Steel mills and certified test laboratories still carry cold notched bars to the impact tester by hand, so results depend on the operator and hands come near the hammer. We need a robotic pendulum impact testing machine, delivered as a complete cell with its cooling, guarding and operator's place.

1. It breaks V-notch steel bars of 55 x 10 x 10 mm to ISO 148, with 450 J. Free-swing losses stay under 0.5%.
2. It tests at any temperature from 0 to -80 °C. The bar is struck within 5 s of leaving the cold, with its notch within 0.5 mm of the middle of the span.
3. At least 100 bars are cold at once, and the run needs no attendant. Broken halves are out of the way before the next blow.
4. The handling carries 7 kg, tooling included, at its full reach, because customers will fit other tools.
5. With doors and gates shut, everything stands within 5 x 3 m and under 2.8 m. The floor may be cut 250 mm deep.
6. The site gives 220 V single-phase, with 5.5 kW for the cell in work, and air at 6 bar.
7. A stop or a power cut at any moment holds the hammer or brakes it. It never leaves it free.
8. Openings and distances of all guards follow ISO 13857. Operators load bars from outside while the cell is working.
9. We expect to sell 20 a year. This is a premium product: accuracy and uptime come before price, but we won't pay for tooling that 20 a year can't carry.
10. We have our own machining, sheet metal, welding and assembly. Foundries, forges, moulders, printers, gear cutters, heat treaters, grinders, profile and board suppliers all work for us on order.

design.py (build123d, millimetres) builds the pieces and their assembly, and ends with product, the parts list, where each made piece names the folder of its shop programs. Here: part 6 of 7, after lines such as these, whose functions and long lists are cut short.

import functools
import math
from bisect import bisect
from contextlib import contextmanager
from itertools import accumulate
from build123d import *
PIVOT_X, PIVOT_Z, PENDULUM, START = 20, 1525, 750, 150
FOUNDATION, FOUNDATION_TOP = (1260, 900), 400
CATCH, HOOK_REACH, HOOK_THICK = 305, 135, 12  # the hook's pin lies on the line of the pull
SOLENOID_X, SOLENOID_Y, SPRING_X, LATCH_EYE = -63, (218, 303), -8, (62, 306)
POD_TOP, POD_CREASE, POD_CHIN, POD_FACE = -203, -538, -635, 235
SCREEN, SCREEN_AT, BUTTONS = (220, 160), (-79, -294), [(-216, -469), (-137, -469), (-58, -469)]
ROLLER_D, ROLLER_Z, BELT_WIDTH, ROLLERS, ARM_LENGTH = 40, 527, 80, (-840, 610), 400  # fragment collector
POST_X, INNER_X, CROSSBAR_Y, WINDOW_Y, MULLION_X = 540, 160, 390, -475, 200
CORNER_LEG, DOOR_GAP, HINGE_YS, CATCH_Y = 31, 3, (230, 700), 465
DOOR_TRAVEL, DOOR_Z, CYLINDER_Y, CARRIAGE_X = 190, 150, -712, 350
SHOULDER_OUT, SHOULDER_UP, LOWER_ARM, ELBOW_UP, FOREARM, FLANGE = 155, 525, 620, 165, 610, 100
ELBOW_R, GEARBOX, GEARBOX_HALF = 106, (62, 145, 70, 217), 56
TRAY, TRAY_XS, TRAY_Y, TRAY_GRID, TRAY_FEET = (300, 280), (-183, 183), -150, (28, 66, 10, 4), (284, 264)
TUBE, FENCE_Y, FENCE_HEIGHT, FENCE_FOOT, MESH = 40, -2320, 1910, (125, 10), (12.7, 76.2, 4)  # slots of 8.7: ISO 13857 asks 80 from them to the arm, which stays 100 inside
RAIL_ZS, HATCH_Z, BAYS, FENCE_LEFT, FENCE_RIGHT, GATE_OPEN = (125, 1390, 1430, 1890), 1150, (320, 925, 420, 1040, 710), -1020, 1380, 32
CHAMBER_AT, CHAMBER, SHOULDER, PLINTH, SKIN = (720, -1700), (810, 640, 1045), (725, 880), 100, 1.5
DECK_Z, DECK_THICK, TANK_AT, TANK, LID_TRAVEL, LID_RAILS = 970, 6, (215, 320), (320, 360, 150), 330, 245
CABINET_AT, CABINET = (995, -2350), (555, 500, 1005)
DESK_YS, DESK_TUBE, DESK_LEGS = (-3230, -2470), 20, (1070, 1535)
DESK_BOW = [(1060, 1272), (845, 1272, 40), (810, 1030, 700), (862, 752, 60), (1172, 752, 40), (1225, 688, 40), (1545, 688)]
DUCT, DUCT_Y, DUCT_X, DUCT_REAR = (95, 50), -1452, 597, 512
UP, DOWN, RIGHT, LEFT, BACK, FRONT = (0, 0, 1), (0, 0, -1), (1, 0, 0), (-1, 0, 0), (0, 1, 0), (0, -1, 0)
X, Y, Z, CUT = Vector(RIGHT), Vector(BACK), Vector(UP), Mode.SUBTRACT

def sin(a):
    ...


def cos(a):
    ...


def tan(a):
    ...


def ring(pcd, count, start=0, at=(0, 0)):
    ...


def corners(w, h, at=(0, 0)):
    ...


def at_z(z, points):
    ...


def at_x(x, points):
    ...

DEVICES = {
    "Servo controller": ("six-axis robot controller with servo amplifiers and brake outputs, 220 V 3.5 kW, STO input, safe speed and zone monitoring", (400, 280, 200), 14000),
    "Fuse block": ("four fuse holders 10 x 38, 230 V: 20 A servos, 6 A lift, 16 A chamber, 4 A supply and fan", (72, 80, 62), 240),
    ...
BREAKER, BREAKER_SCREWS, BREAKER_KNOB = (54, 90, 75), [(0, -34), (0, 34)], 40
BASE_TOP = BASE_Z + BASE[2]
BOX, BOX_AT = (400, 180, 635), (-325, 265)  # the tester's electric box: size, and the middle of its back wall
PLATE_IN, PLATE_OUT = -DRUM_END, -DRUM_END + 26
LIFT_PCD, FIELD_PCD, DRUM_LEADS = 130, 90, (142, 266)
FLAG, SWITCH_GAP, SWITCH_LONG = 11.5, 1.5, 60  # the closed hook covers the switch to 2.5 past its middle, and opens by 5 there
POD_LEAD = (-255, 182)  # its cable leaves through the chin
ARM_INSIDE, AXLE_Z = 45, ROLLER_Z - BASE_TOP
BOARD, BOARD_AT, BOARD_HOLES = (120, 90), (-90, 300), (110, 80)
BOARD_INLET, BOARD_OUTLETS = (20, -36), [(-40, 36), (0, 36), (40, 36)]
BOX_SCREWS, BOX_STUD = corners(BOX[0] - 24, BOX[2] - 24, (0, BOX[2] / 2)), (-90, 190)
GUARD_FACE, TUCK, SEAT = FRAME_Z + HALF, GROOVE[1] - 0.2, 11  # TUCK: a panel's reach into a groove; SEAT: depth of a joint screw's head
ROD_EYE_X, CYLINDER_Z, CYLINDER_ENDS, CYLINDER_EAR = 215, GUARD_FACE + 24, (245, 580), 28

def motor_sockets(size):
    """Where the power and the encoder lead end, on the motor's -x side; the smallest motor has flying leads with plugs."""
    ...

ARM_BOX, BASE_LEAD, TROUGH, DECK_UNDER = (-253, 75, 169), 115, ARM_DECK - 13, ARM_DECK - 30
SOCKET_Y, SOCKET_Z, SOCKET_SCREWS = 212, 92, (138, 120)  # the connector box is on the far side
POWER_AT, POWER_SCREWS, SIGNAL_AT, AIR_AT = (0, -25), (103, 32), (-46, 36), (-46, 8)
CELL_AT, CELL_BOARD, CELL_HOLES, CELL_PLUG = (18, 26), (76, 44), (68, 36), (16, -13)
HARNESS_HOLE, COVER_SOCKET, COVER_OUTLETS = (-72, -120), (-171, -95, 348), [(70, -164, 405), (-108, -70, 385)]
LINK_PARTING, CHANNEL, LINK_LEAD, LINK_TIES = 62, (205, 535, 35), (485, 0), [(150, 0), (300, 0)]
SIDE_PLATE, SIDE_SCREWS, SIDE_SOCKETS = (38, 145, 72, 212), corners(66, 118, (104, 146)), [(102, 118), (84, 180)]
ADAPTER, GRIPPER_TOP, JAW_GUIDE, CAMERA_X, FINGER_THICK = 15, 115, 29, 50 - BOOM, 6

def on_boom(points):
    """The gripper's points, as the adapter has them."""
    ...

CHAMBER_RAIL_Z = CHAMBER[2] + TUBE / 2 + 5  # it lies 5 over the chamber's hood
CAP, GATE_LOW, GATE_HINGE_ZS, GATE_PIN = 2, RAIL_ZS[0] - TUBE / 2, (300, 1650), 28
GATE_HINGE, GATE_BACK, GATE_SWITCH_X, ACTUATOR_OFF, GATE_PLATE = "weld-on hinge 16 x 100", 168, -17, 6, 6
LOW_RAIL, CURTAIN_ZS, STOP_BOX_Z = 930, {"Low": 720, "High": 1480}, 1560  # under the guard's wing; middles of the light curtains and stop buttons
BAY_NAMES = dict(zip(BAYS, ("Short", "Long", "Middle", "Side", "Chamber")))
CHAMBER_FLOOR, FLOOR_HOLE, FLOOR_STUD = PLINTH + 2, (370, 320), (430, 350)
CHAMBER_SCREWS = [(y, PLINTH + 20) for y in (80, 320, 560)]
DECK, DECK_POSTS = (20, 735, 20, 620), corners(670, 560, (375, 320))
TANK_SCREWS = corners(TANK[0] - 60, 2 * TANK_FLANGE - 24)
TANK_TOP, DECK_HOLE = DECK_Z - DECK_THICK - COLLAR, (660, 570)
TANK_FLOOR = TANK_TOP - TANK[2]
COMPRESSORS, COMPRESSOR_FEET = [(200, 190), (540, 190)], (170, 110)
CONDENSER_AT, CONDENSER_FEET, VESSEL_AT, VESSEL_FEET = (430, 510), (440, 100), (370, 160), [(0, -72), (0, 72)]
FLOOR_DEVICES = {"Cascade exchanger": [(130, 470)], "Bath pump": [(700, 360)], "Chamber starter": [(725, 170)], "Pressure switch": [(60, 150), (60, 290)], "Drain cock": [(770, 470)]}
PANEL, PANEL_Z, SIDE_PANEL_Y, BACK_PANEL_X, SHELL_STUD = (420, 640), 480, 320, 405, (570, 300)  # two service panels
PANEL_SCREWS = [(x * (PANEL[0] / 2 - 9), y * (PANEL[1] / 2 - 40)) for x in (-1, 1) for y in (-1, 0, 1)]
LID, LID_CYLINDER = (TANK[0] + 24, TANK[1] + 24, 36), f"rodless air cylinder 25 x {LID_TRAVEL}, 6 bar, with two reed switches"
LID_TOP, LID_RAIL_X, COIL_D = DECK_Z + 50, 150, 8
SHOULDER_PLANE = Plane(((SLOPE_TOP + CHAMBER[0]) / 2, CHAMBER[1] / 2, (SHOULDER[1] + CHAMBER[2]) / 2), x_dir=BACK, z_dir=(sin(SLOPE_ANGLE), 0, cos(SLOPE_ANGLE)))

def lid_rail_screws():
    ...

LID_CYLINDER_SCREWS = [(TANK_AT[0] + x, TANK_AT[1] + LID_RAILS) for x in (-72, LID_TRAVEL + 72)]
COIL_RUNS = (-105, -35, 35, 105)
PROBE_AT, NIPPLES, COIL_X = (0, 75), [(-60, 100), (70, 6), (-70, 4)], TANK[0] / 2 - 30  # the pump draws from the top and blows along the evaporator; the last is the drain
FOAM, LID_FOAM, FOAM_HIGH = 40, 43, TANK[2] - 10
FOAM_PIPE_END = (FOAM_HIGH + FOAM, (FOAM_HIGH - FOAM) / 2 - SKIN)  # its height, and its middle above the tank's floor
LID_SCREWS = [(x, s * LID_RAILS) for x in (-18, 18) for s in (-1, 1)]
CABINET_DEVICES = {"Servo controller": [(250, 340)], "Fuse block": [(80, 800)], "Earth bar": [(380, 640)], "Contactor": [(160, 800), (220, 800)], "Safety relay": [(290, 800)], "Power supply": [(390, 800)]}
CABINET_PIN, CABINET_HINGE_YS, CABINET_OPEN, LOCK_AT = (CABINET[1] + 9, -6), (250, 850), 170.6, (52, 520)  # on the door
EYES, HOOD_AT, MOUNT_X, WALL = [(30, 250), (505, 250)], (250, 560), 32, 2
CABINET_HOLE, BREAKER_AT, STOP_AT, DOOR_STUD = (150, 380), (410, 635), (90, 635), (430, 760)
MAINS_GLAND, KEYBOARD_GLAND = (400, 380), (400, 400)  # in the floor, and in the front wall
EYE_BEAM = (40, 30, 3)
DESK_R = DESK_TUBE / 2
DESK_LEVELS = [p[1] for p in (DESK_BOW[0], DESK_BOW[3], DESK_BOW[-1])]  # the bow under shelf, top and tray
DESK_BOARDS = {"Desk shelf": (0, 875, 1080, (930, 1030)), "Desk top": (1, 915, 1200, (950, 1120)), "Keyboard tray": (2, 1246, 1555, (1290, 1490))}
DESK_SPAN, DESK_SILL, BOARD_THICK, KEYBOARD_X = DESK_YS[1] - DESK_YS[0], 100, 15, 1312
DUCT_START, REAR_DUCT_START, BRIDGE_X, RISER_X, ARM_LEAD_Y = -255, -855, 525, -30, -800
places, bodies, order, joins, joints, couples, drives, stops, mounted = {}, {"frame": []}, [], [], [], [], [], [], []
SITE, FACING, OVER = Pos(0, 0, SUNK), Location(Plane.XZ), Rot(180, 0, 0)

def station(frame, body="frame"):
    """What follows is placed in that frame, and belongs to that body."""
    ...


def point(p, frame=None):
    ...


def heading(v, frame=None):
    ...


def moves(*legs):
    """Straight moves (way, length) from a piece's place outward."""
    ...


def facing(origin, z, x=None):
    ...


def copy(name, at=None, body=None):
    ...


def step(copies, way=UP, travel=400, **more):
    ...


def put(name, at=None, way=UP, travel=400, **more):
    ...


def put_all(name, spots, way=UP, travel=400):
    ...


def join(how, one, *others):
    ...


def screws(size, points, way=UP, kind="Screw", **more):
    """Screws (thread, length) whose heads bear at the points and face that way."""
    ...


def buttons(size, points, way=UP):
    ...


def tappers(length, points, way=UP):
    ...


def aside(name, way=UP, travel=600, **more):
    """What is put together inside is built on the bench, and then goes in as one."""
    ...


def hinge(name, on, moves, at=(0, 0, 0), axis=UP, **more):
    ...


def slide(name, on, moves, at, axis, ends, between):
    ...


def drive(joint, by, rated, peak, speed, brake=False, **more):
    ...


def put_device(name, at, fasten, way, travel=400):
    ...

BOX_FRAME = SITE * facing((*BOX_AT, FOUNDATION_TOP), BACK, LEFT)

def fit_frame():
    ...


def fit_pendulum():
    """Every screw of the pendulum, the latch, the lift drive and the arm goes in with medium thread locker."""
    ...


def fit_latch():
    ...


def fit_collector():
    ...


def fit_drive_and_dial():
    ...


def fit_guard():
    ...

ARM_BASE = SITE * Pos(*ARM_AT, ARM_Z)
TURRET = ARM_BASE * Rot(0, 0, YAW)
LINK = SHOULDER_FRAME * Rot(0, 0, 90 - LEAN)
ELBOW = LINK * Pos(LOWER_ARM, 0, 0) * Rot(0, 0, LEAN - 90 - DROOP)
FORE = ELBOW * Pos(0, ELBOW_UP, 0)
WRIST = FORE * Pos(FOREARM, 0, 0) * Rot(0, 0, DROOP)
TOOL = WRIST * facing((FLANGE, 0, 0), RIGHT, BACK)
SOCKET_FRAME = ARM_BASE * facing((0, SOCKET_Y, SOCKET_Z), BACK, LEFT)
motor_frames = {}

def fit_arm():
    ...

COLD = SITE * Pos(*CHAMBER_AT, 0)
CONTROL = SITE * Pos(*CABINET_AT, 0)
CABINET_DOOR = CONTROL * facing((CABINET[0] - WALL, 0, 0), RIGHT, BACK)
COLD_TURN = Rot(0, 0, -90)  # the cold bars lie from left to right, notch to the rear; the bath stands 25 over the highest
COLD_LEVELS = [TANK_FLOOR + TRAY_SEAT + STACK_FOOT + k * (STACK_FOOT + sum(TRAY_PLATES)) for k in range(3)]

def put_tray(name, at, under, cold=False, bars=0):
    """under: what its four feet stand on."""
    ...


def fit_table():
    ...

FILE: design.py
def fit_chamber():
    w, d, h = CHAMBER
    station(COLD)
    with aside("chamber frame"):
        plinth = put("Chamber plinth", Pos(w / 2, d / 2, PLINTH) * OVER)
        join("weld", plinth, floor := put("Chamber floor", Pos(w / 2, d / 2, PLINTH)))  # spot welds
        join("weld", floor, put("Earth stud", Pos(*FLOOR_STUD, CHAMBER_FLOOR), travel=60))
        join("snap", floor, put("Bushing 60", Pos(*FLOOR_HOLE, CHAMBER_FLOOR), travel=60))
        put_all("Deck post", [facing((x, y, CHAMBER_FLOOR), FRONT, UP) for x, y in DECK_POSTS])
        buttons((8, 25), at_z(PLINTH - 2, DECK_POSTS), DOWN)
    mounted.append(plinth)
    put_all("Compressor", [Pos(*spot, CHAMBER_FLOOR) for spot in COMPRESSORS])
    tappers(13, [(*p, CHAMBER_FLOOR + 4) for spot in COMPRESSORS for p in corners(*COMPRESSOR_FEET, spot)])
    put("Condenser", Pos(*CONDENSER_AT, CHAMBER_FLOOR))
    tappers(13, at_z(CHAMBER_FLOOR + 3, corners(*CONDENSER_FEET, CONDENSER_AT)))
    put("Expansion vessel", Pos(*VESSEL_AT, CHAMBER_FLOOR))
    tappers(13, [(VESSEL_AT[0] + x, VESSEL_AT[1] + y, CHAMBER_FLOOR + 3) for x, y in VESSEL_FEET])
    for name, spots in FLOOR_DEVICES.items():
        for spot in spots:
            put_device(name, Pos(*spot, CHAMBER_FLOOR), functools.partial(tappers, 13), UP)
    with aside("deck"):
        station(COLD * Pos(*TANK_AT, TANK_FLOOR))
        tank = put("Tank")
        with aside("coil", RIGHT):
            end = put("Tank pipe end", facing((TANK[0] / 2, 0, 0), RIGHT, BACK))
            coil = put("Evaporator coil", Pos(0, 0, COIL_D / 2 + 2), LEFT)
            join("solder", coil, end, put("Evaporator plate", Pos(0, 0, COIL_D + 2)))  # silver brazed with a torch
            join("weld", end, put("Bath probe", facing((TANK[0] / 2, *PROBE_AT), RIGHT), RIGHT, 60), *put_all("Tube fitting", [facing((TANK[0] / 2, *spot), RIGHT) for spot in NIPPLES], RIGHT, 60))
        plain = put("Tank end", facing((-TANK[0] / 2 - SKIN, 0, 0), RIGHT, BACK), LEFT)
        join("weld", tank, end, plain)  # TIG, tight
        seats = put_all("Tray seat", [COLD_TURN * Pos(x, y, 0) for x, y in corners(*TRAY_FEET)])
        join("weld", tank, *seats)  # in a jig
        high = FOAM_HIGH / 2 - SKIN
        join("glue", tank, *(put("Foam side", Pos(-TANK[0] / 2, s * (TANK[1] / 2 + SKIN + FOAM / 2), high) * FACING, Y * s) for s in (-1, 1)), put("Foam bottom", Pos(-TANK[0] / 2, 0, -SKIN - FOAM / 2), DOWN))
        join("glue", plain, put("Foam end", facing((-TANK[0] / 2 - SKIN - FOAM / 2, -TANK[1] / 2, high), RIGHT, BACK), LEFT))
        join("glue", end, put("Foam pipe end", facing((TANK[0] / 2 + SKIN + FOAM / 2, -TANK[1] / 2, FOAM_PIPE_END[1]), RIGHT, BACK), RIGHT))
        put("Tank collar", Pos(0, 0, TANK[2]))
        station(COLD)
        deck = put("Deck", Pos(0, 0, DECK_Z))
        join("snap", deck, put("Bushing 24", Pos(*DECK_HOLE, DECK_Z), travel=60))
        tappers(25, [(TANK_AT[0] + x, TANK_AT[1] + y, DECK_Z) for x, y in TANK_SCREWS])
    buttons((8, 25), at_z(DECK_Z, DECK_POSTS))
    join("glue", deck, put("Lid gasket", Pos(*TANK_AT, DECK_Z)))
    under = seats
    for k, z in enumerate(COLD_LEVELS):
        under = put_tray(f"cold tray {k}", Pos(*TANK_AT, z) * COLD_TURN, under, True, 5 * (k == 2))
    x, y = TANK_AT
    step([copy("Lid rail", Pos(LID_RAIL_X, y - LID_RAILS, DECK_Z)), copy("Lid carriage", Pos(x, y - LID_RAILS, DECK_Z), "lid")])
    screws((5, 14), at_z(DECK_Z + 8, lid_rail_screws()))
    barrel, slider = step([copy("Lid cylinder", Pos(x, y + LID_RAILS, DECK_Z)), copy("Lid slider", Pos(x, y + LID_RAILS, DECK_Z), "lid")])
    screws((5, 10), at_z(DECK_Z + 4, LID_CYLINDER_SCREWS))
    station(COLD * Pos(x, y, LID_TOP), "lid")
    put("Carriage spacer", Pos(0, -LID_RAILS, -20))
    with aside("lid"):
        lid = put("Lid", OVER)
        join("weld", lid, put("Lid bridge"))  # spot welds
        join("glue", put("Lid foam", Pos(4 - LID[0] / 2, 0, -SKIN - LID_FOAM / 2), DOWN), lid, put("Lid sole", Pos(0, 0, -2 * SKIN - LID_FOAM), DOWN))
    buttons((5, 30), at_z(3, LID_SCREWS[::2]))
    buttons((5, 10), at_z(3, LID_SCREWS[1::2]))
    slide("lid", "frame", "lid", (0, -LID_RAILS, -41), RIGHT, (0, LID_TRAVEL), [slider, barrel])
    drive("lid", [barrel, slider], 245, 295, 250)
    station(COLD)
    with aside("chamber shell", travel=1100):
        hood, side = put("Chamber hood"), put("Chamber side", way=RIGHT)
        for name, at, way in (("Chamber front", SKIN, FRONT), ("Chamber back", d, BACK)):
            join("weld", put(name, Pos(0, at, 0) * FACING, way), hood, side)  # TIG corner seams
        join("weld", side, put("Earth stud", facing((w - SKIN, *SHELL_STUD), LEFT), LEFT, 60))
        join("snap", side, put("Bushing 20", SHOULDER_PLANE.location, SHOULDER_PLANE.z_dir, 60))
        for at, way in ((facing((w, SIDE_PANEL_Y, PANEL_Z), RIGHT, BACK), RIGHT), (facing((BACK_PANEL_X, d, PANEL_Z), BACK, LEFT), BACK)):
            put("Service panel", at, way, 100)
            tappers(9.5, [(at * Pos(x, y, SKIN)).position for x, y in PANEL_SCREWS], way)
    tappers(13, at_x(0, CHAMBER_SCREWS), LEFT)
    tappers(13, at_x(w, CHAMBER_SCREWS), RIGHT)
    put_device("Temperature controller", SHOULDER_PLANE.location * Rot(0, 0, 90), functools.partial(tappers, 13), SHOULDER_PLANE.z_dir)


def fit_cabinet():
    w, d, h = CABINET
    station(CONTROL)
    with aside("cabinet"):
        plinth = put("Cabinet plinth", Pos((w - 1) / 2, d / 2, PLINTH + 20) * OVER)
        hood = put("Cabinet hood", way=LEFT, travel=700)
        join("weld", hood, plinth, put("Mounting plate", way=RIGHT, travel=700))  # stitch welds
        beams = put_all("Eye beam", [Pos(x, y, h - WALL) for x, y in EYES], DOWN, 60)
        for name, way in (("Cabinet front", FRONT), ("Cabinet back", BACK)):
            join("weld", wall := put(name, way=way), hood, plinth, *beams)
        hinges = [CONTROL.inverse() * CABINET_DOOR * facing((CABINET_PIN[0], y, CABINET_PIN[1]), BACK, RIGHT) for y in CABINET_HINGE_YS]
        join("weld", wall, *put_all("Cabinet pin", hinges, BACK, 60))
        join("snap", plinth, put("Bushing 80", Pos(*CABINET_HOLE, PLINTH + 20), travel=60))
        put("Cable gland M20", Pos(*MAINS_GLAND, PLINTH + 20), travel=60)
        put("Gland nut M20", Pos(*MAINS_GLAND, PLINTH + 13), DOWN, 40)
    mounted.append(plinth)
    put("Cable gland M12", Pos(KEYBOARD_GLAND[0], 0, KEYBOARD_GLAND[1]) * FACING, FRONT, 60)
    put("Gland nut M12", Pos(KEYBOARD_GLAND[0], WALL + 5, KEYBOARD_GLAND[1]) * FACING, BACK, 40)
    put_all("Lifting eye", [Pos(x, y, h) for x, y in EYES])
    put_all("Eye nut", [Pos(x, y, h - WALL - EYE_BEAM[2] - 10.8) for x, y in EYES], DOWN, 40)
    for name, spots in CABINET_DEVICES.items():
        for y, z in spots:
            put_device(name, facing((MOUNT_X, y, z), RIGHT, BACK), functools.partial(tappers, 13), RIGHT)
    station(CABINET_DOOR, "cabinet door")
    with aside("cabinet door", None, path=moves((BACK, 30), (RIGHT, 14), (UP, 400))):
        door = put("Cabinet door")
        join("weld", door, put("Earth stud", Pos(*DOOR_STUD, 0) * OVER, DOWN, 60), *put_all("Cabinet eye", [CABINET_DOOR.inverse() * CONTROL * at for at in hinges], DOWN, 60))
        put("Stop button", Pos(*STOP_AT, WALL), travel=100)
        put("Button nut", Pos(*STOP_AT, -8), DOWN, 100)
        put("Main breaker", Pos(*BREAKER_AT, 0) * Rot(0, 180, 0), DOWN, 100)
        buttons((4, 8), [(BREAKER_AT[0], BREAKER_AT[1] + y, WALL) for _, y in BREAKER_SCREWS])
        put("Filter fan", Pos(*HOOD_AT, WALL))
        tappers(13, at_z(WALL + 6, corners(150, 150, HOOD_AT)))
        lock = step([copy("Lock housing", Pos(*LOCK_AT, WALL)), copy("Lock spindle", Pos(*LOCK_AT, WALL), "cabinet lock")], travel=60)
        put("Button nut", Pos(*LOCK_AT, -8), DOWN, 60)
        station(CABINET_DOOR * Pos(*LOCK_AT, WALL), "cabinet lock")
        put("Lock cam", way=DOWN, travel=60)
        buttons((4, 8), [(0, 0, -20)], DOWN)
    hinge("cabinet door", "frame", "cabinet door", (CABINET_PIN[0], CABINET_HINGE_YS[0], CABINET_PIN[1]), BACK, range=[0, CABINET_OPEN], holds_by="hand", lifts_off=True, after={"cabinet lock": 90})
    hinge("cabinet lock", "cabinet door", "cabinet lock", (*LOCK_AT, -8), holds_by=lock)
    stops.extend([{"joint": "cabinet door", "at": 0, "between": [door, "Cabinet front-1"]}, {"joint": "cabinet door", "at": CABINET_OPEN, "between": ["Filter fan-1", "Chamber side-1"]}])


def fit_desk():
    station(SITE)
    with aside("desk"):
        for k, y in enumerate(DESK_YS):
            way = BACK if k else FRONT
            with aside(f"desk side {k}", way):
                legs = [put(name, facing((x, y, 0), Y * (2 * k - 1), UP), X * s) for name, x, s in zip(("Desk back leg", "Desk front leg"), DESK_LEGS, (-1, 1))]
                join("weld", sill := put("Desk sill", Pos(DESK_LEGS[0] + DESK_R, y, DESK_SILL), way), *legs)
                join("weld", put("Desk bow", Pos(0, y, 0) * FACING), *legs)
                join("weld", put("Desk side", Pos(0, y, 0) * FACING, way), *legs)
            mounted.extend(legs)
            if not k:
                ties = put_all("Desk tie", [Pos(x, y + DESK_R, DESK_SILL) * Rot(0, 0, 90) for x in DESK_LEGS], BACK)
            for leg, tie in zip(legs, ties):
                join("weld", leg, tie)
    for k, y in enumerate(DESK_YS):
        for x, z in (DESK_BOW[0], DESK_BOW[-1]):
            join("press", put("Bow plug", facing((x, y, z), RIGHT), RIGHT, 40), f"Desk bow-{k + 1}")
    for name, (level, x0, x1, xs) in reversed(DESK_BOARDS.items()):
        z = DESK_LEVELS[level] + DESK_R
        board = put(name, Pos(0, DESK_YS[0], z), travel=300)
        tappers(25, [(x, y, z + BOARD_THICK) for x in xs for y in DESK_YS])
        if level == 2:
            join("rests", put("Keyboard", Pos(KEYBOARD_X, sum(DESK_YS) / 2, z + BOARD_THICK)), board)


def fit_ducts():
    station(SITE)
    mounted.extend([put("Arm duct", Pos(DUCT_START, DUCT_Y, 0)), put("Rear duct", Pos(REAR_DUCT_START, DUCT_REAR, 0)), put("Main duct", Pos(DUCT_X, DUCT_Y - DUCT[0] / 2, 0) * Rot(0, 0, 90), RIGHT, 60),
                    put("Duct bridge", Pos(BRIDGE_X, DUCT_Y, DUCT[1])), put("Cabinet duct", Pos(CABINET_AT[0] + CABINET_HOLE[0], CABINET_AT[1] + CABINET[1] - WALL, 0) * Rot(0, 0, 90))])


def put_post(x, y, foot, kind="Fence post", side=BACK):
    """foot: "side" across a side run, "along" or "across" a run from left to right."""
    with aside(f"post {x} {y}", UP):
        plate = put("Side foot" if foot == "side" else "Fence foot", Pos(x, y, 0) * Rot(0, 0, 90 * (foot == "across")))
        join("weld", plate, post := put(kind, facing((x, y, FENCE_FOOT[1]), side, UP)))
    mounted.append(plate)
    return post


def put_bay(x, y, turn, bay, posts, levels=RAIL_ZS, infill=None):
    """Rails and mesh between two uprights, from the one at x, y."""
    at, across = Pos(x, y, 0) * Rot(0, 0, turn) * Pos(TUBE / 2, 0, 0), (sin(turn), -cos(turn), 0)
    rails = [put(f"{BAY_NAMES[bay]} fence rail", at * Pos(0, 0, z) * Rot(180 * (z == RAIL_ZS[2]), 0, 0), across, 100) for z in levels]
    for rail in rails:
        join("weld", rail, *posts)  # MAG
    join("weld", put(infill or f"{BAY_NAMES[bay]} mesh", at * FACING, across, 100), *rails[:2])


def put_plugs(posts, spots):
    for post, (x, y) in zip(posts, spots):
        join("press", post, put("Tube plug", Pos(x, y, FENCE_HEIGHT - CAP), travel=60))


GATE_AT = (FENCE_LEFT - GATE_PIN, FENCE_Y + TUBE / 2 + 2.5)
LATCH_POST_Y = FENCE_Y + BAYS[1] + 3 * TUBE + 10
SHORT, LONG, MIDDLE, SIDE, OVER_CHAMBER = (bay + TUBE for bay in BAYS)
FRONT_XS = list(accumulate((FENCE_LEFT, SHORT, TUBE, LONG, TUBE, MIDDLE)))
LEFT_YS, RIGHT_YS = list(accumulate((LATCH_POST_Y, SIDE, SHORT, LONG))), list(accumulate((CHAMBER_AT[1] - 70, OVER_CHAMBER, SIDE, SIDE)))
REAR_Y = LEFT_YS[-1]  # the rear run stands behind the front one, post for post
CURTAINS = {(FRONT_XS[2], FENCE_Y): ("Low", BACK), (FRONT_XS[3], FENCE_Y): ("Low", BACK), (FRONT_XS[5], FENCE_Y + MIDDLE): ("High", BACK), (FENCE_RIGHT, RIGHT_YS[0]): ("High", FRONT),
            (FRONT_XS[5], REAR_Y): ("Low", BACK), (FENCE_RIGHT, REAR_Y): ("Low", BACK)}
STOP_BOXES = [(FENCE_LEFT, LATCH_POST_Y), (FRONT_XS[5], FENCE_Y)]  # at the gate, and between hatch and desk


def fit_fence():
    station(SITE)
    row = lambda k, y: [(x, y) for x in FRONT_XS[k : k + 2]]
    runs = {"left": row(0, FENCE_Y), "hatch": row(2, FENCE_Y), "right": row(4, FENCE_Y) + [(FRONT_XS[5], FENCE_Y + MIDDLE)], "gate side": [(FENCE_LEFT, y) for y in LEFT_YS] + [(FRONT_XS[1], REAR_Y)],
            "chamber side": [(FENCE_RIGHT, y) for y in RIGHT_YS], "rear middle": row(2, REAR_Y), "rear right": row(4, REAR_Y)}
    upper = (HATCH_Z, *RAIL_ZS[1:])
    special = {("hatch", 0): (upper, "Hatch mesh"), ("chamber side", 0): ((CHAMBER_RAIL_Z, *RAIL_ZS[1:]), "Chamber mesh"), ("gate side", 1): ((RAIL_ZS[0], LOW_RAIL), "Low mesh")}
    kinds = {**{spot: (f"{level} curtain post", side) for spot, (level, side) in CURTAINS.items()}, **{spot: ("Button post",) for spot in STOP_BOXES}}
    for name, spots in runs.items():
        with aside(f"{name} fence", *{"gate side": (LEFT, 600), "chamber side": (RIGHT, 600)}.get(name, (UP, 2000))):
            posts = [put_post(x, y, "along" if (x, y) == runs["left"][0] else "side" if x in (FENCE_LEFT, FENCE_RIGHT) else "across", *kinds.get((x, y), ())) for x, y in spots]
            for k, (a, b) in enumerate(zip(spots, spots[1:])):
                put_bay(*a, 90 * (a[0] == b[0]), round(math.dist(a, b)) - TUBE, posts[k : k + 2], *special.get((name, k), ()))
            if name == "gate side":
                join("weld", posts[0], stop := put("Gate stop", latch := facing((FENCE_LEFT + TUBE / 2, LATCH_POST_Y, HATCH_Z), RIGHT, BACK), RIGHT))
            if name == "left":
                corner = posts[0]
                join("weld", corner, *(pins := put_all("Gate pin", [Pos(*GATE_AT, z) for z in GATE_HINGE_ZS], LEFT)))
            put_plugs(posts, spots)
    put_device("Gate switch", latch * Pos(GATE_SWITCH_X, 0, GATE_PLATE), functools.partial(screws, (4, 8)), RIGHT)
    on_post = lambda name, x, y, z, side: put_device(name, facing(Vector(x, y, z) + Vector(side) * TUBE / 2, side, Z.cross(Vector(side))), functools.partial(tappers, 13), side, 100)
    for spot, (level, side) in CURTAINS.items():
        on_post("Light curtain", *spot, CURTAIN_ZS[level], side)
    for spot in STOP_BOXES:
        on_post("Stop box", *spot, STOP_BOX_Z, BACK)
    station(SITE * Pos(*GATE_AT, 0) * Rot(0, 0, GATE_OPEN), "gate")
    spots = [(GATE_PIN, 2.5 + TUBE / 2 + k * LONG) for k in (0, 1)]
    with aside("gate", travel=60):
        stiles = put_all("Gate stile", [facing((x, y, GATE_LOW), RIGHT, UP) for x, y in spots])
        put_bay(*spots[0], 90, BAYS[1], stiles)
        join("weld", stiles[0], *(eyes := put_all("Gate eye", [Pos(0, 0, z) for z in GATE_HINGE_ZS], LEFT)))
        put_plugs(stiles, spots)
        put_device("Gate actuator", facing((spots[1][0] + TUBE / 2, spots[1][1] - ACTUATOR_OFF, HATCH_Z), RIGHT, BACK), functools.partial(tappers, 13), RIGHT)
    hinge("gate", "frame", "gate", (0, 0, GATE_HINGE_ZS[0]), range=[-GATE_OPEN, GATE_BACK], holds_by="hand", lifts_off=True)  # it swings freely; shut, the switch's bolt locks it
    stops.extend([{"joint": "gate", "at": -GATE_OPEN, "between": [stiles[1], stop]}, {"joint": "gate", "at": GATE_BACK, "between": [eyes[0], corner]}])



cables, AIR, PIPE, SIGNAL, EARTH = [], "#3a78c2 plastic", "copper", "#4a4d52 plastic", "#9cc227 plastic"


def cable(d, *runs, finish="black rubber"):
    """Each run is (body, frame, corners); between two runs the cable hangs free. Corners are bent to 3.2 diameters."""
    through = []
    for body, frame, spots in runs:
        p = [Vector(q) for q in spots]
        legs = [b - a for a, b in zip(p, p[1:])]
        ways = [leg.normalized() for leg in legs]
        wish = [0, *(3.2 * d * tan(a.get_angle(b) / 2) for a, b in zip(ways, ways[1:])), 0]
        room = [min(1, leg.length / max(wish[k] + wish[k + 1], 1e-6)) for k, leg in enumerate(legs)]
        marks = [(p[0], ways[0])]
        for k in range(1, len(legs)):
            cut = wish[k] * min(room[k - 1], room[k])
            marks += [(p[k] - ways[k - 1] * cut, ways[k - 1]), (p[k] + ways[k] * cut, ways[k])]
        marks.append((p[-1], ways[-1]))
        through += [[body, point(q, frame), heading(way, frame)] for k, (q, way) in enumerate(marks) if k == 0 or (q - marks[k - 1][0]).length > 0.5]
    cables.append({"d": d, "finish": finish, "through": through})


def fixed(d, spots, finish="black rubber", frame=SITE):
    cable(d, ("frame", frame, spots), finish=finish)


def terminal(name, along=0, out=30, k=0, frame=SITE):
    """A device's terminal, and a point that far before it."""
    w, h, d = DEVICES[name][1][:3] if name in DEVICES else BREAKER
    return [(frame.inverse() * places[name][k] * Pos(along, 12 - h / 2, d - 8 + z)).position for z in (0, out)]


def polar(r, a, z):
    return (r * cos(a), r * sin(a), z)


def j1_loop(z, dx, dy):
    """Up through the deck, round the reducer at that height, and back along the trough's wall to the turntable; dx, dy is its place in the two holes."""
    rise, start = (dx - BASE_LEAD, dy), Vector(HARNESS_HOLE) + Vector(-0.5, -0.86) * dx + Vector(0.86, -0.5) * dy
    inner = [(*rise, z), *(polar(102, a, z) for a in range(150, 14, -15)), (101, -27, z), (155, -27, z), (155, 5, z), *(polar(155, a, z) for a in (22, 42, 62, 75, 84))]
    outer = [polar(155, a, z) for a in (84, 95, *range(115, 220, 20))] + [(start.X, start.Y, z)]
    return inner, outer, start

def wire_arm():
    tower, (ox, oy, oz) = COVER_OUTLETS[1], COVER_OUTLETS[0]

    def plug(spot, depth, dx=0):
        return [(dx - spot[0], y, SOCKET_Z + spot[1]) for y in (SOCKET_Y - depth, 70)]

    def socket(joint, k, frame, out):
        """The last straight into a motor's power (0) or encoder (1) socket."""
        size, motor = motor_frames[joint]
        return [(frame.inverse() * motor * Pos(*motor_sockets(size)[k]) * Pos(-x, 0, 0)).position for x in (out, 0)]

    def harness(d, level, place, source, spots, *runs, finish="black rubber"):
        inner, outer, at = j1_loop(TROUGH + 4.7 + level, *place)
        cable(d, ("frame", ARM_BASE, source + [(*inner[0][:2], source[1][2])] + inner), ("turret", TURRET, outer + [(at.X, at.Y, spots[0])] + spots[1:]), *runs, finish=finish)

    def up_the_arm(a, b):
        """Tied in the lower arm, it arches over the J3 motor and crosses on the joint's axis, so that no angle of J3 stretches it."""
        x = LINK_LEAD[0] + b
        return [("lower arm", LINK, [(75, a, 142 + b), (125, a, 142 + b), (185, a, 96 + b), (x, a, 96 + b), (x, a, -75), (LOWER_ARM - 60, a, b - 205), (LOWER_ARM - 20, a, b - 228)]),
                ("elbow", ELBOW, [(-a, 30, b - 226), (-a, 70, b - 200), (-a - 5, 110, -110)])]

    def through_j4(a, b):
        y = ELBOW_UP + a
        return [("elbow", ELBOW, [(-a - 5, 125, -85), (-5, y, -60), (-5, y, b), (140, y, b)]), ("forearm", FORE, [(300, a, b), (375, a, b)])]

    out_of_cover = lambda a, b: [(-30, oy + a, 292 + b), (ox - b, oy + a, 320 + b), (ox - b, oy + a, oz + 25), (115 - b, oy + 8 + a, 490 + b)]
    to_tower = lambda dx, dz: [(tower[0] + dx, -99, 312), (tower[0] + dx, -99, tower[2] + dz)]
    places_ = ring(22, 5, 234)
    j1, j2 = socket("J1", 0, TURRET, 32), socket("J2", 0, TURRET, 60)
    harness(9, 0, places_[0], plug(POWER_AT, 16, -27), [268, *to_tower(6, -4), (tower[0] + 6, -55, 381), (j1[0].X, -32, j1[0].Z), *j1])  # J1 motor and brake
    harness(9, 9, places_[1], plug(POWER_AT, 16, -9), [272, *to_tower(-6, -4), (tower[0] - 6, -50, 381), (tower[0] - 18, 0, 381), (tower[0] - 18, j2[0].Y, 381), *j2])  # J2 motor and brake
    harness(9, 18, places_[2], plug(POWER_AT, 16, 9), [292, *out_of_cover(5, 5)], *up_the_arm(5, 5))  # J3 and J4 motors and brakes
    harness(9, 27, places_[3], plug(POWER_AT, 16, 27), [292, *out_of_cover(5, -5)], *up_the_arm(5, -5), *through_j4(5, 0))  # J5 and J6 motors and brakes
    harness(8, 35.6, places_[4], plug(SIGNAL_AT, 11), [292, *out_of_cover(-5, -5)], *up_the_arm(-5, -5), *through_j4(-5, 0), finish=SIGNAL)  # encoders, valve and camera
    valve = [(-15, GEARBOX[3] + 14, -60), (-15, GEARBOX[3] + 14, -10), (25, GEARBOX[3] + 14, -10)]
    harness(4, 42, (0, 0), plug(AIR_AT, 11), [292, *out_of_cover(-5, 5)], *up_the_arm(-5, 5), ("elbow", ELBOW, [(-5, 140, -90), *valve]), finish=AIR)
    turret = lambda spots: cable(4, ("turret", TURRET, spots), finish=SIGNAL)
    branch = [(-30, oy - 5, 287), (-75, -135, 295)]
    turret(branch + to_tower(4, 6) + [(tower[0] + 4, -30, 391), *socket("J1", 1, TURRET, 35)])  # J1 encoder
    turret(branch + to_tower(-4, 6) + [(tower[0] - 4, 192, 391), *socket("J2", 1, TURRET, 84)])  # J2 encoder
    turret(branch + [(-130, -125, 300), (COVER_SOCKET[0], -40, 300), (COVER_SOCKET[0], -40, COVER_SOCKET[2]), (COVER_SOCKET[0], COVER_SOCKET[1] + 14, COVER_SOCKET[2])])  # teach socket
    cell = (CELL_AT[0] - CELL_PLUG[0], CELL_AT[1] + CELL_PLUG[1])
    fixed(3, [(*SIGNAL_AT, -11), (*SIGNAL_AT, -50), (*cell, -50), (*cell, -11.6)], SIGNAL, SOCKET_FRAME)  # back-up cell
    elbow = lambda d, spots, finish="black rubber": cable(d, ("elbow", ELBOW, spots), finish=finish)
    power, signal = (-10, 110, -110), (0, 110, -110)
    elbow(6, [power, (80, 70, -104), *socket("J3", 0, ELBOW, 26)])
    elbow(4, [signal, (60, 60, -160), *socket("J3", 1, ELBOW, 22)], SIGNAL)
    elbow(5, [power, *socket("J4", 0, ELBOW, 30)])
    elbow(4, [signal, *socket("J4", 1, ELBOW, 35)], SIGNAL)
    elbow(4, [signal, (-22, 150, -80), *(Vector(p) + Vector(-6, 6, 0) for p in valve[:2]), Vector(valve[2]) + Y * 6], SIGNAL)  # the valve's coil
    for k, spot in enumerate(SIDE_SOCKETS):  # user sockets
        elbow(4, [(-5, ELBOW_UP - 5, -50), (29 - 4 * k, 195, 45), (34 - 4 * k, 190, 95), (*spot, 95), (*spot, GEARBOX_HALF + 23)], SIGNAL)
    cable(4, ("elbow", ELBOW, [(25, GEARBOX[3] + 14, 10), (5, GEARBOX[3] + 14, 10), (5, ELBOW_UP, 7), (140, ELBOW_UP, 7)]), ("forearm", FORE, [(300, 0, 7), (355, 0, 7), (375, 5, 0)]), finish=AIR)  # a twin tube, to open and to close
    cable(5, ("forearm", FORE, [(375, 5, 0), *socket("J5", 0, FORE, 22)]))
    cable(4, ("forearm", FORE, [(375, -5, 0), *socket("J5", 1, FORE, 25)]), finish=SIGNAL)
    past_motor = lambda s, z: ("forearm", FORE, [(375, 5 * s, 0), (415, 16 * s, z), (452, 26 * s, z), (530, 26 * s, z), (552, 26 * s, 37)])
    cable(3.5, past_motor(1, 31), ("wrist", WRIST, [(-20, 30, 37), (-24, 0, 37), (-24, 0, 16)]))  # J6 motor
    cable(3.5, past_motor(-1, 31), ("wrist", WRIST, [(-30, 25, 37), (-30, 0, 37), (-30, 0, 16)]), finish=SIGNAL)
    port = [(*p, ADAPTER + 22) for p in on_boom([(-20, 48), (-20, 18)])]
    ends = [(CAMERA_X + 70, 25, 6), (CAMERA_X + 50, 27, 34), (CAMERA_X + 35, 0, 34), (CAMERA_X + 15, 0, 34)], [(CAMERA_X + 40, 25, 11), (CAMERA_X + 18, 34, 24), *port]
    for s, finish, spots in zip((-1, 1), (SIGNAL, AIR), ends):
        cable(4, past_motor(s, 37), ("wrist", WRIST, [(10, 25 + 3 * s, 37), (54, 20 * s, 37), (66, 20 * s, 48), (90, 20 * s, 52)]), ("tool", TOOL, [(18 * s - 10, 48, 8), (-70, 25, spots[0][2]), *spots]), finish=finish)


def wire_tester():
    box = lambda x, y, z: (SITE.inverse() * BOX_FRAME * Pos(x, y, z)).position
    head = lambda x, y, z: Vector(PIVOT_X + x, -z, PIVOT_Z + y)
    board = lambda k: [box(BOARD_AT[0] + BOARD_OUTLETS[k][0], BOARD_AT[1] + BOARD_OUTLETS[k][1], z) for z in (23.6, 125)]
    plc = lambda x: terminal("Tester PLC", x, 45)
    top = lambda x, high: [box(x, BOX[2] + high, 125)]
    fixed(7, terminal("Inverter", 15, 30) + [box(40, 520, 150), box(20, 580, 125)] + top(20, 120) + [(-200, PLATE_OUT + 24, 1250), (-95, PLATE_OUT + 24, 1250)])  # lift motor and its brake
    fixed(5, board(0) + [box(-110, 400, 125)] + top(-110, 60) + [head(0, -400, -DRUM_LEADS[1]), head(0, -75, -DRUM_LEADS[1])])  # clutch
    fixed(5, plc(0) + top(-100, 40) + [head(-100, -420, -DRUM_LEADS[0] - 40), head(0, -300, -DRUM_LEADS[0]), head(0, -42, -DRUM_LEADS[0])], SIGNAL)  # encoder
    relay = lambda x, out=46: terminal("Release relay", x, out)
    fixed(5, board(1) + relay(-15)[::-1])  # both leads of the solenoid pass the relay's second circuit
    fixed(5, relay(-5, 60) + [box(-20, 440, 139)] + top(-90, 300) + [head(-170, 150, -170), head(SOLENOID_X - 12, 150, -170), head(SOLENOID_X - 12, 260, -170), head(SOLENOID_X - 12, 260, -30)])  # solenoid
    fixed(4, plc(20) + top(-80, 300) + [head(-170, 160, -160), head(LATCH_EYE[0], 160, -160), head(*LATCH_EYE, -160), head(*LATCH_EYE, -HOOK_THICK / 2 - SWITCH_GAP - SWITCH_LONG)], SIGNAL)  # latch switch
    for s in (-1, 1):
        y, z = GUARD_FACE + 6, PIVOT_Z + CATCH_Y
        fixed(4, plc(40 + 5 * s) + top(-60 + 5 * s, 300) + [(-INNER_X, 140, 1660), *([(INNER_X, 140, 1660)] if s > 0 else []), (s * INNER_X, y, 1750), (s * INNER_X, y, z - 30), (s * 128, y + 10, z), (s * 128, -y - 10, z), (s * (INNER_X - 9), -y, z)], SIGNAL)  # door switches
    fixed(5, board(2) + [box(-50, 120, 125), box(260, 120, 125), (ROLLERS[0], 390, ROLLER_Z), (ROLLERS[0], ARM_INSIDE + 9, ROLLER_Z)])  # collector
    floor, x = FOUNDATION_TOP + 4, PIVOT_X + POD_LEAD[0]
    pod = [head(POD_LEAD[0], -560, POD_LEAD[1]), head(-200, -500, 160), head(-100, -420, 160), head(*SCREEN_AT, 160), head(*SCREEN_AT, POD_FACE - 35)]
    fixed(6, plc(-40) + [box(-160, 400, 125), box(-160, 90, 125), box(240, 90, 125), (-660, 390, floor), (-660, -262, floor), (x, -262, floor), (x, -262, BASE_TOP + 8), (x, -POD_LEAD[1] - 6, BASE_TOP + 8), (x, -POD_LEAD[1] - 2, 860)] + pod, SIGNAL)
    for k, (x, y) in enumerate(BUTTONS):  # to the terminal row on the screen's back; a stop button's leads are pairs, one core a channel
        for s in (-1, 1):
            post, row = SCREEN_AT[0] - 75 + 56 * k + 9 * s, SCREEN_AT[1] - 55
            fixed(2, [head(post, row, POD_FACE - 35), head(post, row, 175), head(x + 6 * s, y, 175), head(x + 6 * s, y, POD_FACE - 40)], SIGNAL)
    ends = CYLINDER_ENDS[1] - 45 - DOOR_TRAVEL, CYLINDER_ENDS[1] - 10
    for k, (x, source, finish) in enumerate(((ends[0], terminal("Valve island", 0, 70), AIR), (ends[1], terminal("Valve island", 10, 70), AIR), (sum(ends) / 2, plc(55) + [box(10, 400, 150)], SIGNAL))):  # loading door: air, reed switches
        fixed(4, source + [box(60, 60 + 8 * k, 130), box(-260, 60 + 8 * k, 130), (40, 330, floor), (440 + 8 * k, 330, floor), (440 + 8 * k, -CYLINDER_Z, floor), (POST_X + 8 * k, -CYLINDER_Z, 470),
                                                         (POST_X + 8 * k, -CYLINDER_Z, 755), (x, -CYLINDER_Z, 760), (x, -CYLINDER_Z, PIVOT_Z + CYLINDER_Y - 18)], finish)
    inlet = lambda dx: [box(BOARD_AT[0] + BOARD_INLET[0] + dx, BOARD_AT[1] + BOARD_INLET[1], z) for z in (90, 30)]
    fixed(4, plc(-20) + [box(-120, 420, 110), *inlet(-5)], SIGNAL)
    fixed(5, relay(5, 30) + inlet(8))  # the board's only supply
    for name in ("Valve island", "Dump valve"):
        fixed(4, relay(15, 36) + terminal(name, -15, 45)[::-1])
    fixed(6, terminal("Dump valve", 0, 60) + terminal("Valve island", 30, 70)[::-1], AIR)
    fixed(4, plc(-30) + [box(-20, 400, 150)] + terminal("Inverter", -20, 30)[::-1], SIGNAL)
    fixed(4, plc(-10) + terminal("Valve island", -30, 65)[::-1], SIGNAL)


def wire_cell():
    box = lambda x, y, z: (SITE.inverse() * BOX_FRAME * Pos(x, y, z)).position
    cold = lambda *p: Vector(*CHAMBER_AT) + Vector(p)
    hx, hy = CABINET_AT[0] + CABINET_HOLE[0], CABINET_AT[1] + CABINET_HOLE[1]

    def trunk(source, lane, far=True):
        """Down through the cabinet's floor, under the chamber and over the bridge into the main duct."""
        a, b = source
        spots = [a, b, (b.X, hy + 8 * (lane % 2), 180), (hx + lane, hy, 170), (hx + lane, hy, 14)]
        return spots + [(hx + lane, DUCT_Y + lane, 14), (820, DUCT_Y + lane, 68), (DUCT_X + 6, DUCT_Y + lane, 68)] * far

    def down_duct(lane, y):
        return [(DUCT_X + lane, DUCT_Y + lane + 10, 12), (DUCT_X + lane, y + lane, 10)]

    servo = lambda x: terminal("Servo controller", x, 60)
    cabinet = lambda *p: Vector(*CABINET_AT) + Vector(p)
    def to_door(d, lane, spots, onward, finish="black rubber"):
        """It hangs in a bight beside the hinges, 330 long where the open door asks 230."""
        x, y = CABINET[0] - 110, CABINET[1] - 60 - lane
        cable(d, ("frame", SITE, spots + [cabinet(x, y, 420), cabinet(x, y, 250), cabinet(x + 45, y, 250)]), ("cabinet door", CABINET_DOOR, [(y, 330, -25), (y, 450, -25), *onward]), finish=finish)

    breaker = lambda along: [(*terminal("Main breaker", along, 45, frame=CABINET_DOOR)[k],) for k in (1, 0)]
    to_door(13, 0, [cabinet(*MAINS_GLAND, 0), cabinet(*MAINS_GLAND, 260), cabinet(330, 420, 330), cabinet(330, 440, 480), cabinet(CABINET[0] - 110, CABINET[1] - 60, 480)], [(440, 500, -112), *breaker(-12)])  # mains, 3 x 6, from a conduit in the floor
    to_door(9, 14, terminal("Fuse block", -25, 200), [(415, 500, -112), *breaker(12)])
    x, z, y, tray = *KEYBOARD_GLAND, DESK_YS[1] + 40, DESK_LEVELS[2] + DESK_R + BOARD_THICK + 5
    fixed(4, [(KEYBOARD_X + 40, sum(DESK_YS) / 2 + 220, tray), (KEYBOARD_X + 40, y, tray), (DESK_LEGS[1], y, tray - 30), (DESK_LEGS[1], y, z + 60), (CABINET_AT[0] + x, y, z), cabinet(x, 80, z)] + servo(-160)[::-1], SIGNAL)
    for d, a, b in ((7, ("Fuse block", 0, 70), ("Contactor", -10, 45)), (5, ("Fuse block", 26, 50), ("Contactor", 0, 25)), (7, ("Contactor", 10, 70), ("Contactor", -10, 70, 1)), (7, ("Contactor", 10, 170, 1), ("Servo controller", -120, 60)),
                    (5, ("Fuse block", 18, 150), ("Power supply", 15, 100)), (4, ("Power supply", -15, 30), ("Safety relay", 10, 30)), (4, ("Safety relay", -10, 30), ("Contactor", 0, 50, 1)), (4, ("Safety relay", 0, 130), ("Servo controller", -60, 45))):
        fixed(d, terminal(*a) + terminal(*b)[::-1])
    to_door(4, 24, terminal("Fuse block", 10, 230), [(HOOD_AT[0] + 80, 470, -85), (*HOOD_AT, -85), (*HOOD_AT, -48)])  # fan
    for s in (-1, 1):  # stop button on the door
        x, y = STOP_AT[0] + 6 * s, STOP_AT[1]
        to_door(2, 32 + 2 * s, terminal("Safety relay", 15 * s, 210), [(x, 470, -25), (x, 590, -70), (x, y, -70), (x, y, -38)], SIGNAL)
    earth = lambda along, out: terminal("Earth bar", along, out)
    fixed(4, earth(45, 260) + [cabinet(MAINS_GLAND[0], MAINS_GLAND[1] + 8, 260), cabinet(MAINS_GLAND[0], MAINS_GLAND[1] + 8, PLINTH + 50)], EARTH)  # the mains cable's earth core
    to_door(4, -12, earth(30, 280), [(460, 700, -50), (*DOOR_STUD, -50), (*DOOR_STUD, -14)], EARTH)
    def to_arm(spot, out, y):
        """From the floor up to a socket of the arm's base."""
        end = (SITE.inverse() * SOCKET_FRAME * Pos(*spot, 3 + out)).position
        return [(end.X, y, 10), (end.X, y, end.Z), end]

    feeds = ((14, -12, (POWER_AT[0] + 18, POWER_AT[1]), 82, "black rubber"), (14, 2, (POWER_AT[0] - 18, POWER_AT[1]), 82, "black rubber"), (10, 14, SIGNAL_AT, 30, SIGNAL))  # J1 and J2; J3 to J6; signals
    for k, (d, lane, spot, out, finish) in enumerate(feeds):
        fixed(d, trunk(servo(20 + 40 * k), lane) + down_duct(lane, ARM_LEAD_Y) + to_arm(spot, out, ARM_LEAD_Y + lane), finish)
    riser = lambda lane: [(RISER_X, DUCT_REAR + lane, 10), (RISER_X, DUCT_REAR + lane, 540 + lane), (RISER_X, 390, 540 + lane), box(-150, 140 + lane, 125)]
    fixed(7, trunk(terminal("Contactor", 0, 200, 1), -22) + down_duct(-22, DUCT_REAR) + riser(-18) + [box(40, 122, 150), *terminal("Inverter", 0, 30)[::-1]])
    fixed(7, trunk(terminal("Safety relay", 5, 190), 22) + down_duct(22, DUCT_REAR) + riser(16) + terminal("Tester PLC", -50, 45)[::-1], SIGNAL)  # 24 V, stop circuit and Modbus
    fixed(5, terminal("Tester PLC", -55, 25) + terminal("Release relay", 0, 70)[::-1], SIGNAL)  # the same cable's 24 V and safe channels, on to the release relay
    fixed(4, trunk(earth(15, 230), -11) + down_duct(-11, DUCT_REAR) + riser(-11) + [box(*BOX_STUD, 110), box(*BOX_STUD, 26)], EARTH)
    fixed(6, terminal("Valve island", 42, 70) + [box(150, 66, 120), box(-260, 66, 120), (RISER_X, DUCT_REAR - 26, 440), (RISER_X, DUCT_REAR - 26, 24), (DUCT_X - 26, DUCT_REAR - 26, 24), (DUCT_X - 26, ARM_LEAD_Y + 26, 24),
                                                (DUCT_X - 90, ARM_LEAD_Y + 26, 10)] + to_arm(AIR_AT, 16, ARM_LEAD_Y + 26), AIR)  # from the regulator to the arm
    gate = terminal("Gate switch", 0, 20)
    fixed(4, trunk(terminal("Safety relay", -5, 180), -25)[:-1] + [(DUCT_X + 15, DUCT_Y - 12, 68), (DUCT_X - 15, DUCT_Y - 12, 6), (gate[1].X, DUCT_Y - 12, 6), (gate[1].X, gate[1].Y, 20)] + gate[::-1], SIGNAL)
    curtain, button = lambda k: terminal("Light curtain", 0, 25, k), lambda k: terminal("Stop box", 0, 40, k)
    floor = lambda spots: [(spots[1].X, spots[1].Y, 14)]
    at = lambda spots, z: [(spots[1].X, spots[1].Y, z)]
    # The stop buttons and light curtains hang in three chains from the gate switch, along the fence.
    fixed(4, terminal("Gate switch", 8, 20) + [(gate[1].X, button(0)[1].Y, 1300)] + at([0, button(0)[1] + X * 40], button(0)[1].Z - 40) + button(0)[::-1], SIGNAL)
    onward = terminal("Gate switch", -8, 26)
    fixed(4, onward + [(onward[1].X, onward[1].Y, 20), (onward[1].X, DUCT_Y - 12, 6), (gate[1].X + 30, curtain(0)[1].Y, 14)] + floor(curtain(0)) + curtain(0)[::-1], SIGNAL)
    fixed(4, curtain(0) + at(curtain(0), HATCH_Z) + at(curtain(1), HATCH_Z) + curtain(1)[::-1], SIGNAL)
    fixed(4, curtain(1) + at(curtain(1), RAIL_ZS[2]) + [(FRONT_XS[5] - 40, curtain(1)[1].Y, RAIL_ZS[2]), (FRONT_XS[5] - 40, button(1)[1].Y, button(1)[1].Z - 30)] + button(1)[::-1], SIGNAL)
    fixed(4, button(1) + [(FRONT_XS[5] - 26, button(1)[1].Y + 40, RAIL_ZS[2]), (FRONT_XS[5] - 26, curtain(2)[1].Y, RAIL_ZS[2])] + curtain(2)[::-1], SIGNAL)
    fixed(4, onward + [(onward[1].X, onward[1].Y, 20), (gate[1].X + 8, onward[1].Y + 100, 6), (gate[1].X + 8, REAR_Y - 90, 6), (FRONT_XS[5] - 60, REAR_Y - 90, 6), (FRONT_XS[5] - 60, curtain(4)[1].Y, 14)] + floor(curtain(4)) + curtain(4)[::-1], SIGNAL)
    fixed(4, curtain(4) + floor(curtain(4)) + floor(curtain(5)) + curtain(5)[::-1], SIGNAL)
    fixed(4, curtain(5) + at(curtain(5), FENCE_HEIGHT + 4) + at(curtain(3), FENCE_HEIGHT + 4) + curtain(3)[::-1], SIGNAL)
    fixed(5, [(REAR_DUCT_START - 5, DUCT_REAR, 6), (RISER_X - 18, DUCT_REAR, 6), (RISER_X - 18, DUCT_REAR, 480), (RISER_X - 18, 400, 480), box(-150, 80, 135), box(60, 80, 135)] + terminal("Dump valve", 15, 55)[::-1], AIR)  # shop air, 6 bar
    cx, cy = FLOOR_HOLE
    for k, x in enumerate((-50, LID_TRAVEL + 50, LID_TRAVEL + 56)):  # lid cylinder: air, reed switches
        source, finish = (terminal("Valve island", 20 - 40 * k, 70), AIR) if k < 2 else (terminal("Tester PLC", 58, 45) + [box(20, 400, 140)], SIGNAL)
        lane, end = 24 + 5 * k, cold(TANK_AT[0] + x, TANK_AT[1] + LID_RAILS + 20, DECK_Z + 25)
        fixed(4, source + [box(60, 105, 140 - 5 * k), box(-260, 105, 140 - 5 * k), (RISER_X + 18, DUCT_REAR + 6 * k, 500), (RISER_X + 18, DUCT_REAR + 6 * k, 24), (DUCT_X + lane, DUCT_REAR + 6 * k, 24),
                                                               (DUCT_X + lane, DUCT_Y + 45, 24), (DUCT_X + 5 * k, DUCT_Y + 20, 24), (DUCT_X + 5 * k, DUCT_Y + 20, 80), cold(cx - 12, cy - 52, 80), cold(cx - 12, cy + 6 * k, 80), cold(cx - 12, cy + 6 * k, 620),
                                                               cold(DECK_HOLE[0] - 5 + 5 * k, DECK_HOLE[1], 620), cold(DECK_HOLE[0] - 5 + 5 * k, DECK_HOLE[1], DECK_Z + 25), cold(630, TANK_AT[1] + LID_RAILS + 36 + 5 * k, DECK_Z + 25), (end.X, end.Y + 16 + 5 * k, end.Z), end], finish)
    dial = [(SITE.inverse() * COLD * SHOULDER_PLANE.location * Pos(0, 0, z)).position for z in (0, -50)]
    starter = lambda along, out=150: terminal("Chamber starter", along, out)
    fixed(9, trunk(terminal("Fuse block", -8, 240), 25, False) + [cold(cx + 80, cy - 80, 14), cold(cx + 8, cy, 30), cold(cx + 8, cy, 500), cold(680, 260, 500)] + starter(-45, 250)[::-1])
    fixed(6, starter(45, 450) + [cold(700, cy, 760)] + dial[::-1])  # the controller's supply, and its call for cooling
    fixed(4, [cold(*FLOOR_STUD, CHAMBER_FLOOR + 14), cold(*FLOOR_STUD, 150), cold(600, 330, 300), cold(750, SHELL_STUD[0] - 60, SHELL_STUD[1]), cold(750, *SHELL_STUD), cold(CHAMBER[0] - SKIN - 14, *SHELL_STUD)], EARTH)
    fixed(4, trunk(earth(0, 250), 18, False) + [cold(cx + 70, cy - 85, 14), cold(cx + 4, cy + 12, 30), cold(cx + 4, cy + 12, 170), cold(*FLOOR_STUD, 170), cold(*FLOOR_STUD, CHAMBER_FLOOR + 14)], EARTH)
    for k, (x, y) in enumerate(COMPRESSORS):
        fixed(6, starter(-30 + 12 * k, 200) + [cold(x + 60, 60, 404), cold(x, 85, 370), cold(x, 85, CHAMBER_FLOOR + 200)])
    fixed(5, starter(0, 220) + [cold(660, 340, 424), cold(CONDENSER_AT[0] + 20, 340, 424), cold(CONDENSER_AT[0], 340, CHAMBER_FLOOR + 200), cold(CONDENSER_AT[0], CONDENSER_AT[1] - 125, CHAMBER_FLOOR + 200)])
    fixed(5, starter(12, 60) + terminal("Bath pump", 0, 80)[::-1])
    for k in (0, 1):  # each stage's pressure cut-out lies in its contactor's coil circuit
        fixed(4, starter(24 + 8 * k, 230) + [cold(660, 106 + 6 * k, 434), cold(660, 30 + 6 * k, 434), cold(80, 30 + 6 * k, 434)] + terminal("Pressure switch", 10, 200, k)[::-1])
    tank = lambda x, y, z: cold(TANK_AT[0] + TANK[0] / 2 + x, TANK_AT[1] + y, TANK_FLOOR + z)
    fixed(4, dial + [tank(120, *PROBE_AT), tank(14, *PROBE_AT)], SIGNAL)
    x, y = FLOOR_DEVICES["Bath pump"][0]
    for k, spot in enumerate(NIPPLES):  # lagged with 19 of foam, which is not drawn
        end = [cold(x - 15 + 30 * k, y + 30, z) for z in (560, CHAMBER_FLOOR + 90)] if k < 2 else terminal("Drain cock", 0, 400)[::-1]
        fixed(8, [tank(16, *spot), tank(150, *spot), *end], "#d9d9d0 plastic")
    plates = lambda dx, dy, z=0: cold(FLOOR_DEVICES["Cascade exchanger"][0][0] + dx, FLOOR_DEVICES["Cascade exchanger"][0][1] + dy, CHAMBER_FLOOR + 70 + z)
    dome = lambda k, dy, z=0: cold(COMPRESSORS[k][0], COMPRESSORS[k][1] + dy, CHAMBER_FLOOR + 290 + z)
    fins = lambda dx, z=0: cold(CONDENSER_AT[0] + dx, CONDENSER_AT[1] + 20, CHAMBER_FLOOR + 390 + z)
    coil = lambda k, x: tank(15 + x, COIL_RUNS[k], COIL_D / 2 + 2)
    high = [dome(0, 20), dome(0, 20, 170), fins(100, 70), fins(100)], [fins(-180), fins(-180, 50), plates(20, 70, 370), plates(20, 70)], [plates(20, -50), plates(20, -50, 280), dome(0, -20, 60), dome(0, -20)]
    low = [dome(1, 20), dome(1, 20, 260), plates(-20, 70, 480), plates(-20, 70)], [plates(-20, -50), plates(-20, -50, 540), coil(3, 60) - Z * 100, coil(3, 60), coil(3, 0)], [coil(0, 0), coil(0, 140), dome(1, -20, 120), dome(1, -20)]
    for stage in (high, low):  # the cascade: discharge pipe, capillary and suction pipe of each stage; the capillaries' coils and driers are left out
        for d, spots in zip((COIL_D, 2.5, COIL_D), stage):
            fixed(d, spots, PIPE)
    for k in (0, 1):  # from each compressor's gauge stub to its cut-out
        fixed(2.5, [dome(k, 0), dome(k, 0, 30), dome(k, 0, 30) - X * 40, cold(COMPRESSORS[k][0] - 60, 290, 440), cold(110, 290, 440)] + terminal("Pressure switch", -10, 240, k)[::-1], PIPE)
    fixed(6, [dome(1, -20, 50), cold(VESSEL_AT[0] + 80, VESSEL_AT[1], 560), cold(*VESSEL_AT, 560), cold(*VESSEL_AT, CHAMBER_FLOOR + 400)], PIPE)  # the vessel, on the second stage's suction side


def assemble():
    fit_frame()
    fit_pendulum()
    latch = fit_latch()
    fit_collector()
    fit_guard()
    fit_drive_and_dial()
    fit_ducts()
    fit_arm()
    with aside("table"):
        fit_table()
    fit_chamber()
    fit_cabinet()
    fit_fence()
    fit_desk()
    for wiring in (wire_arm, wire_tester, wire_cell):
        wiring()
    return latch
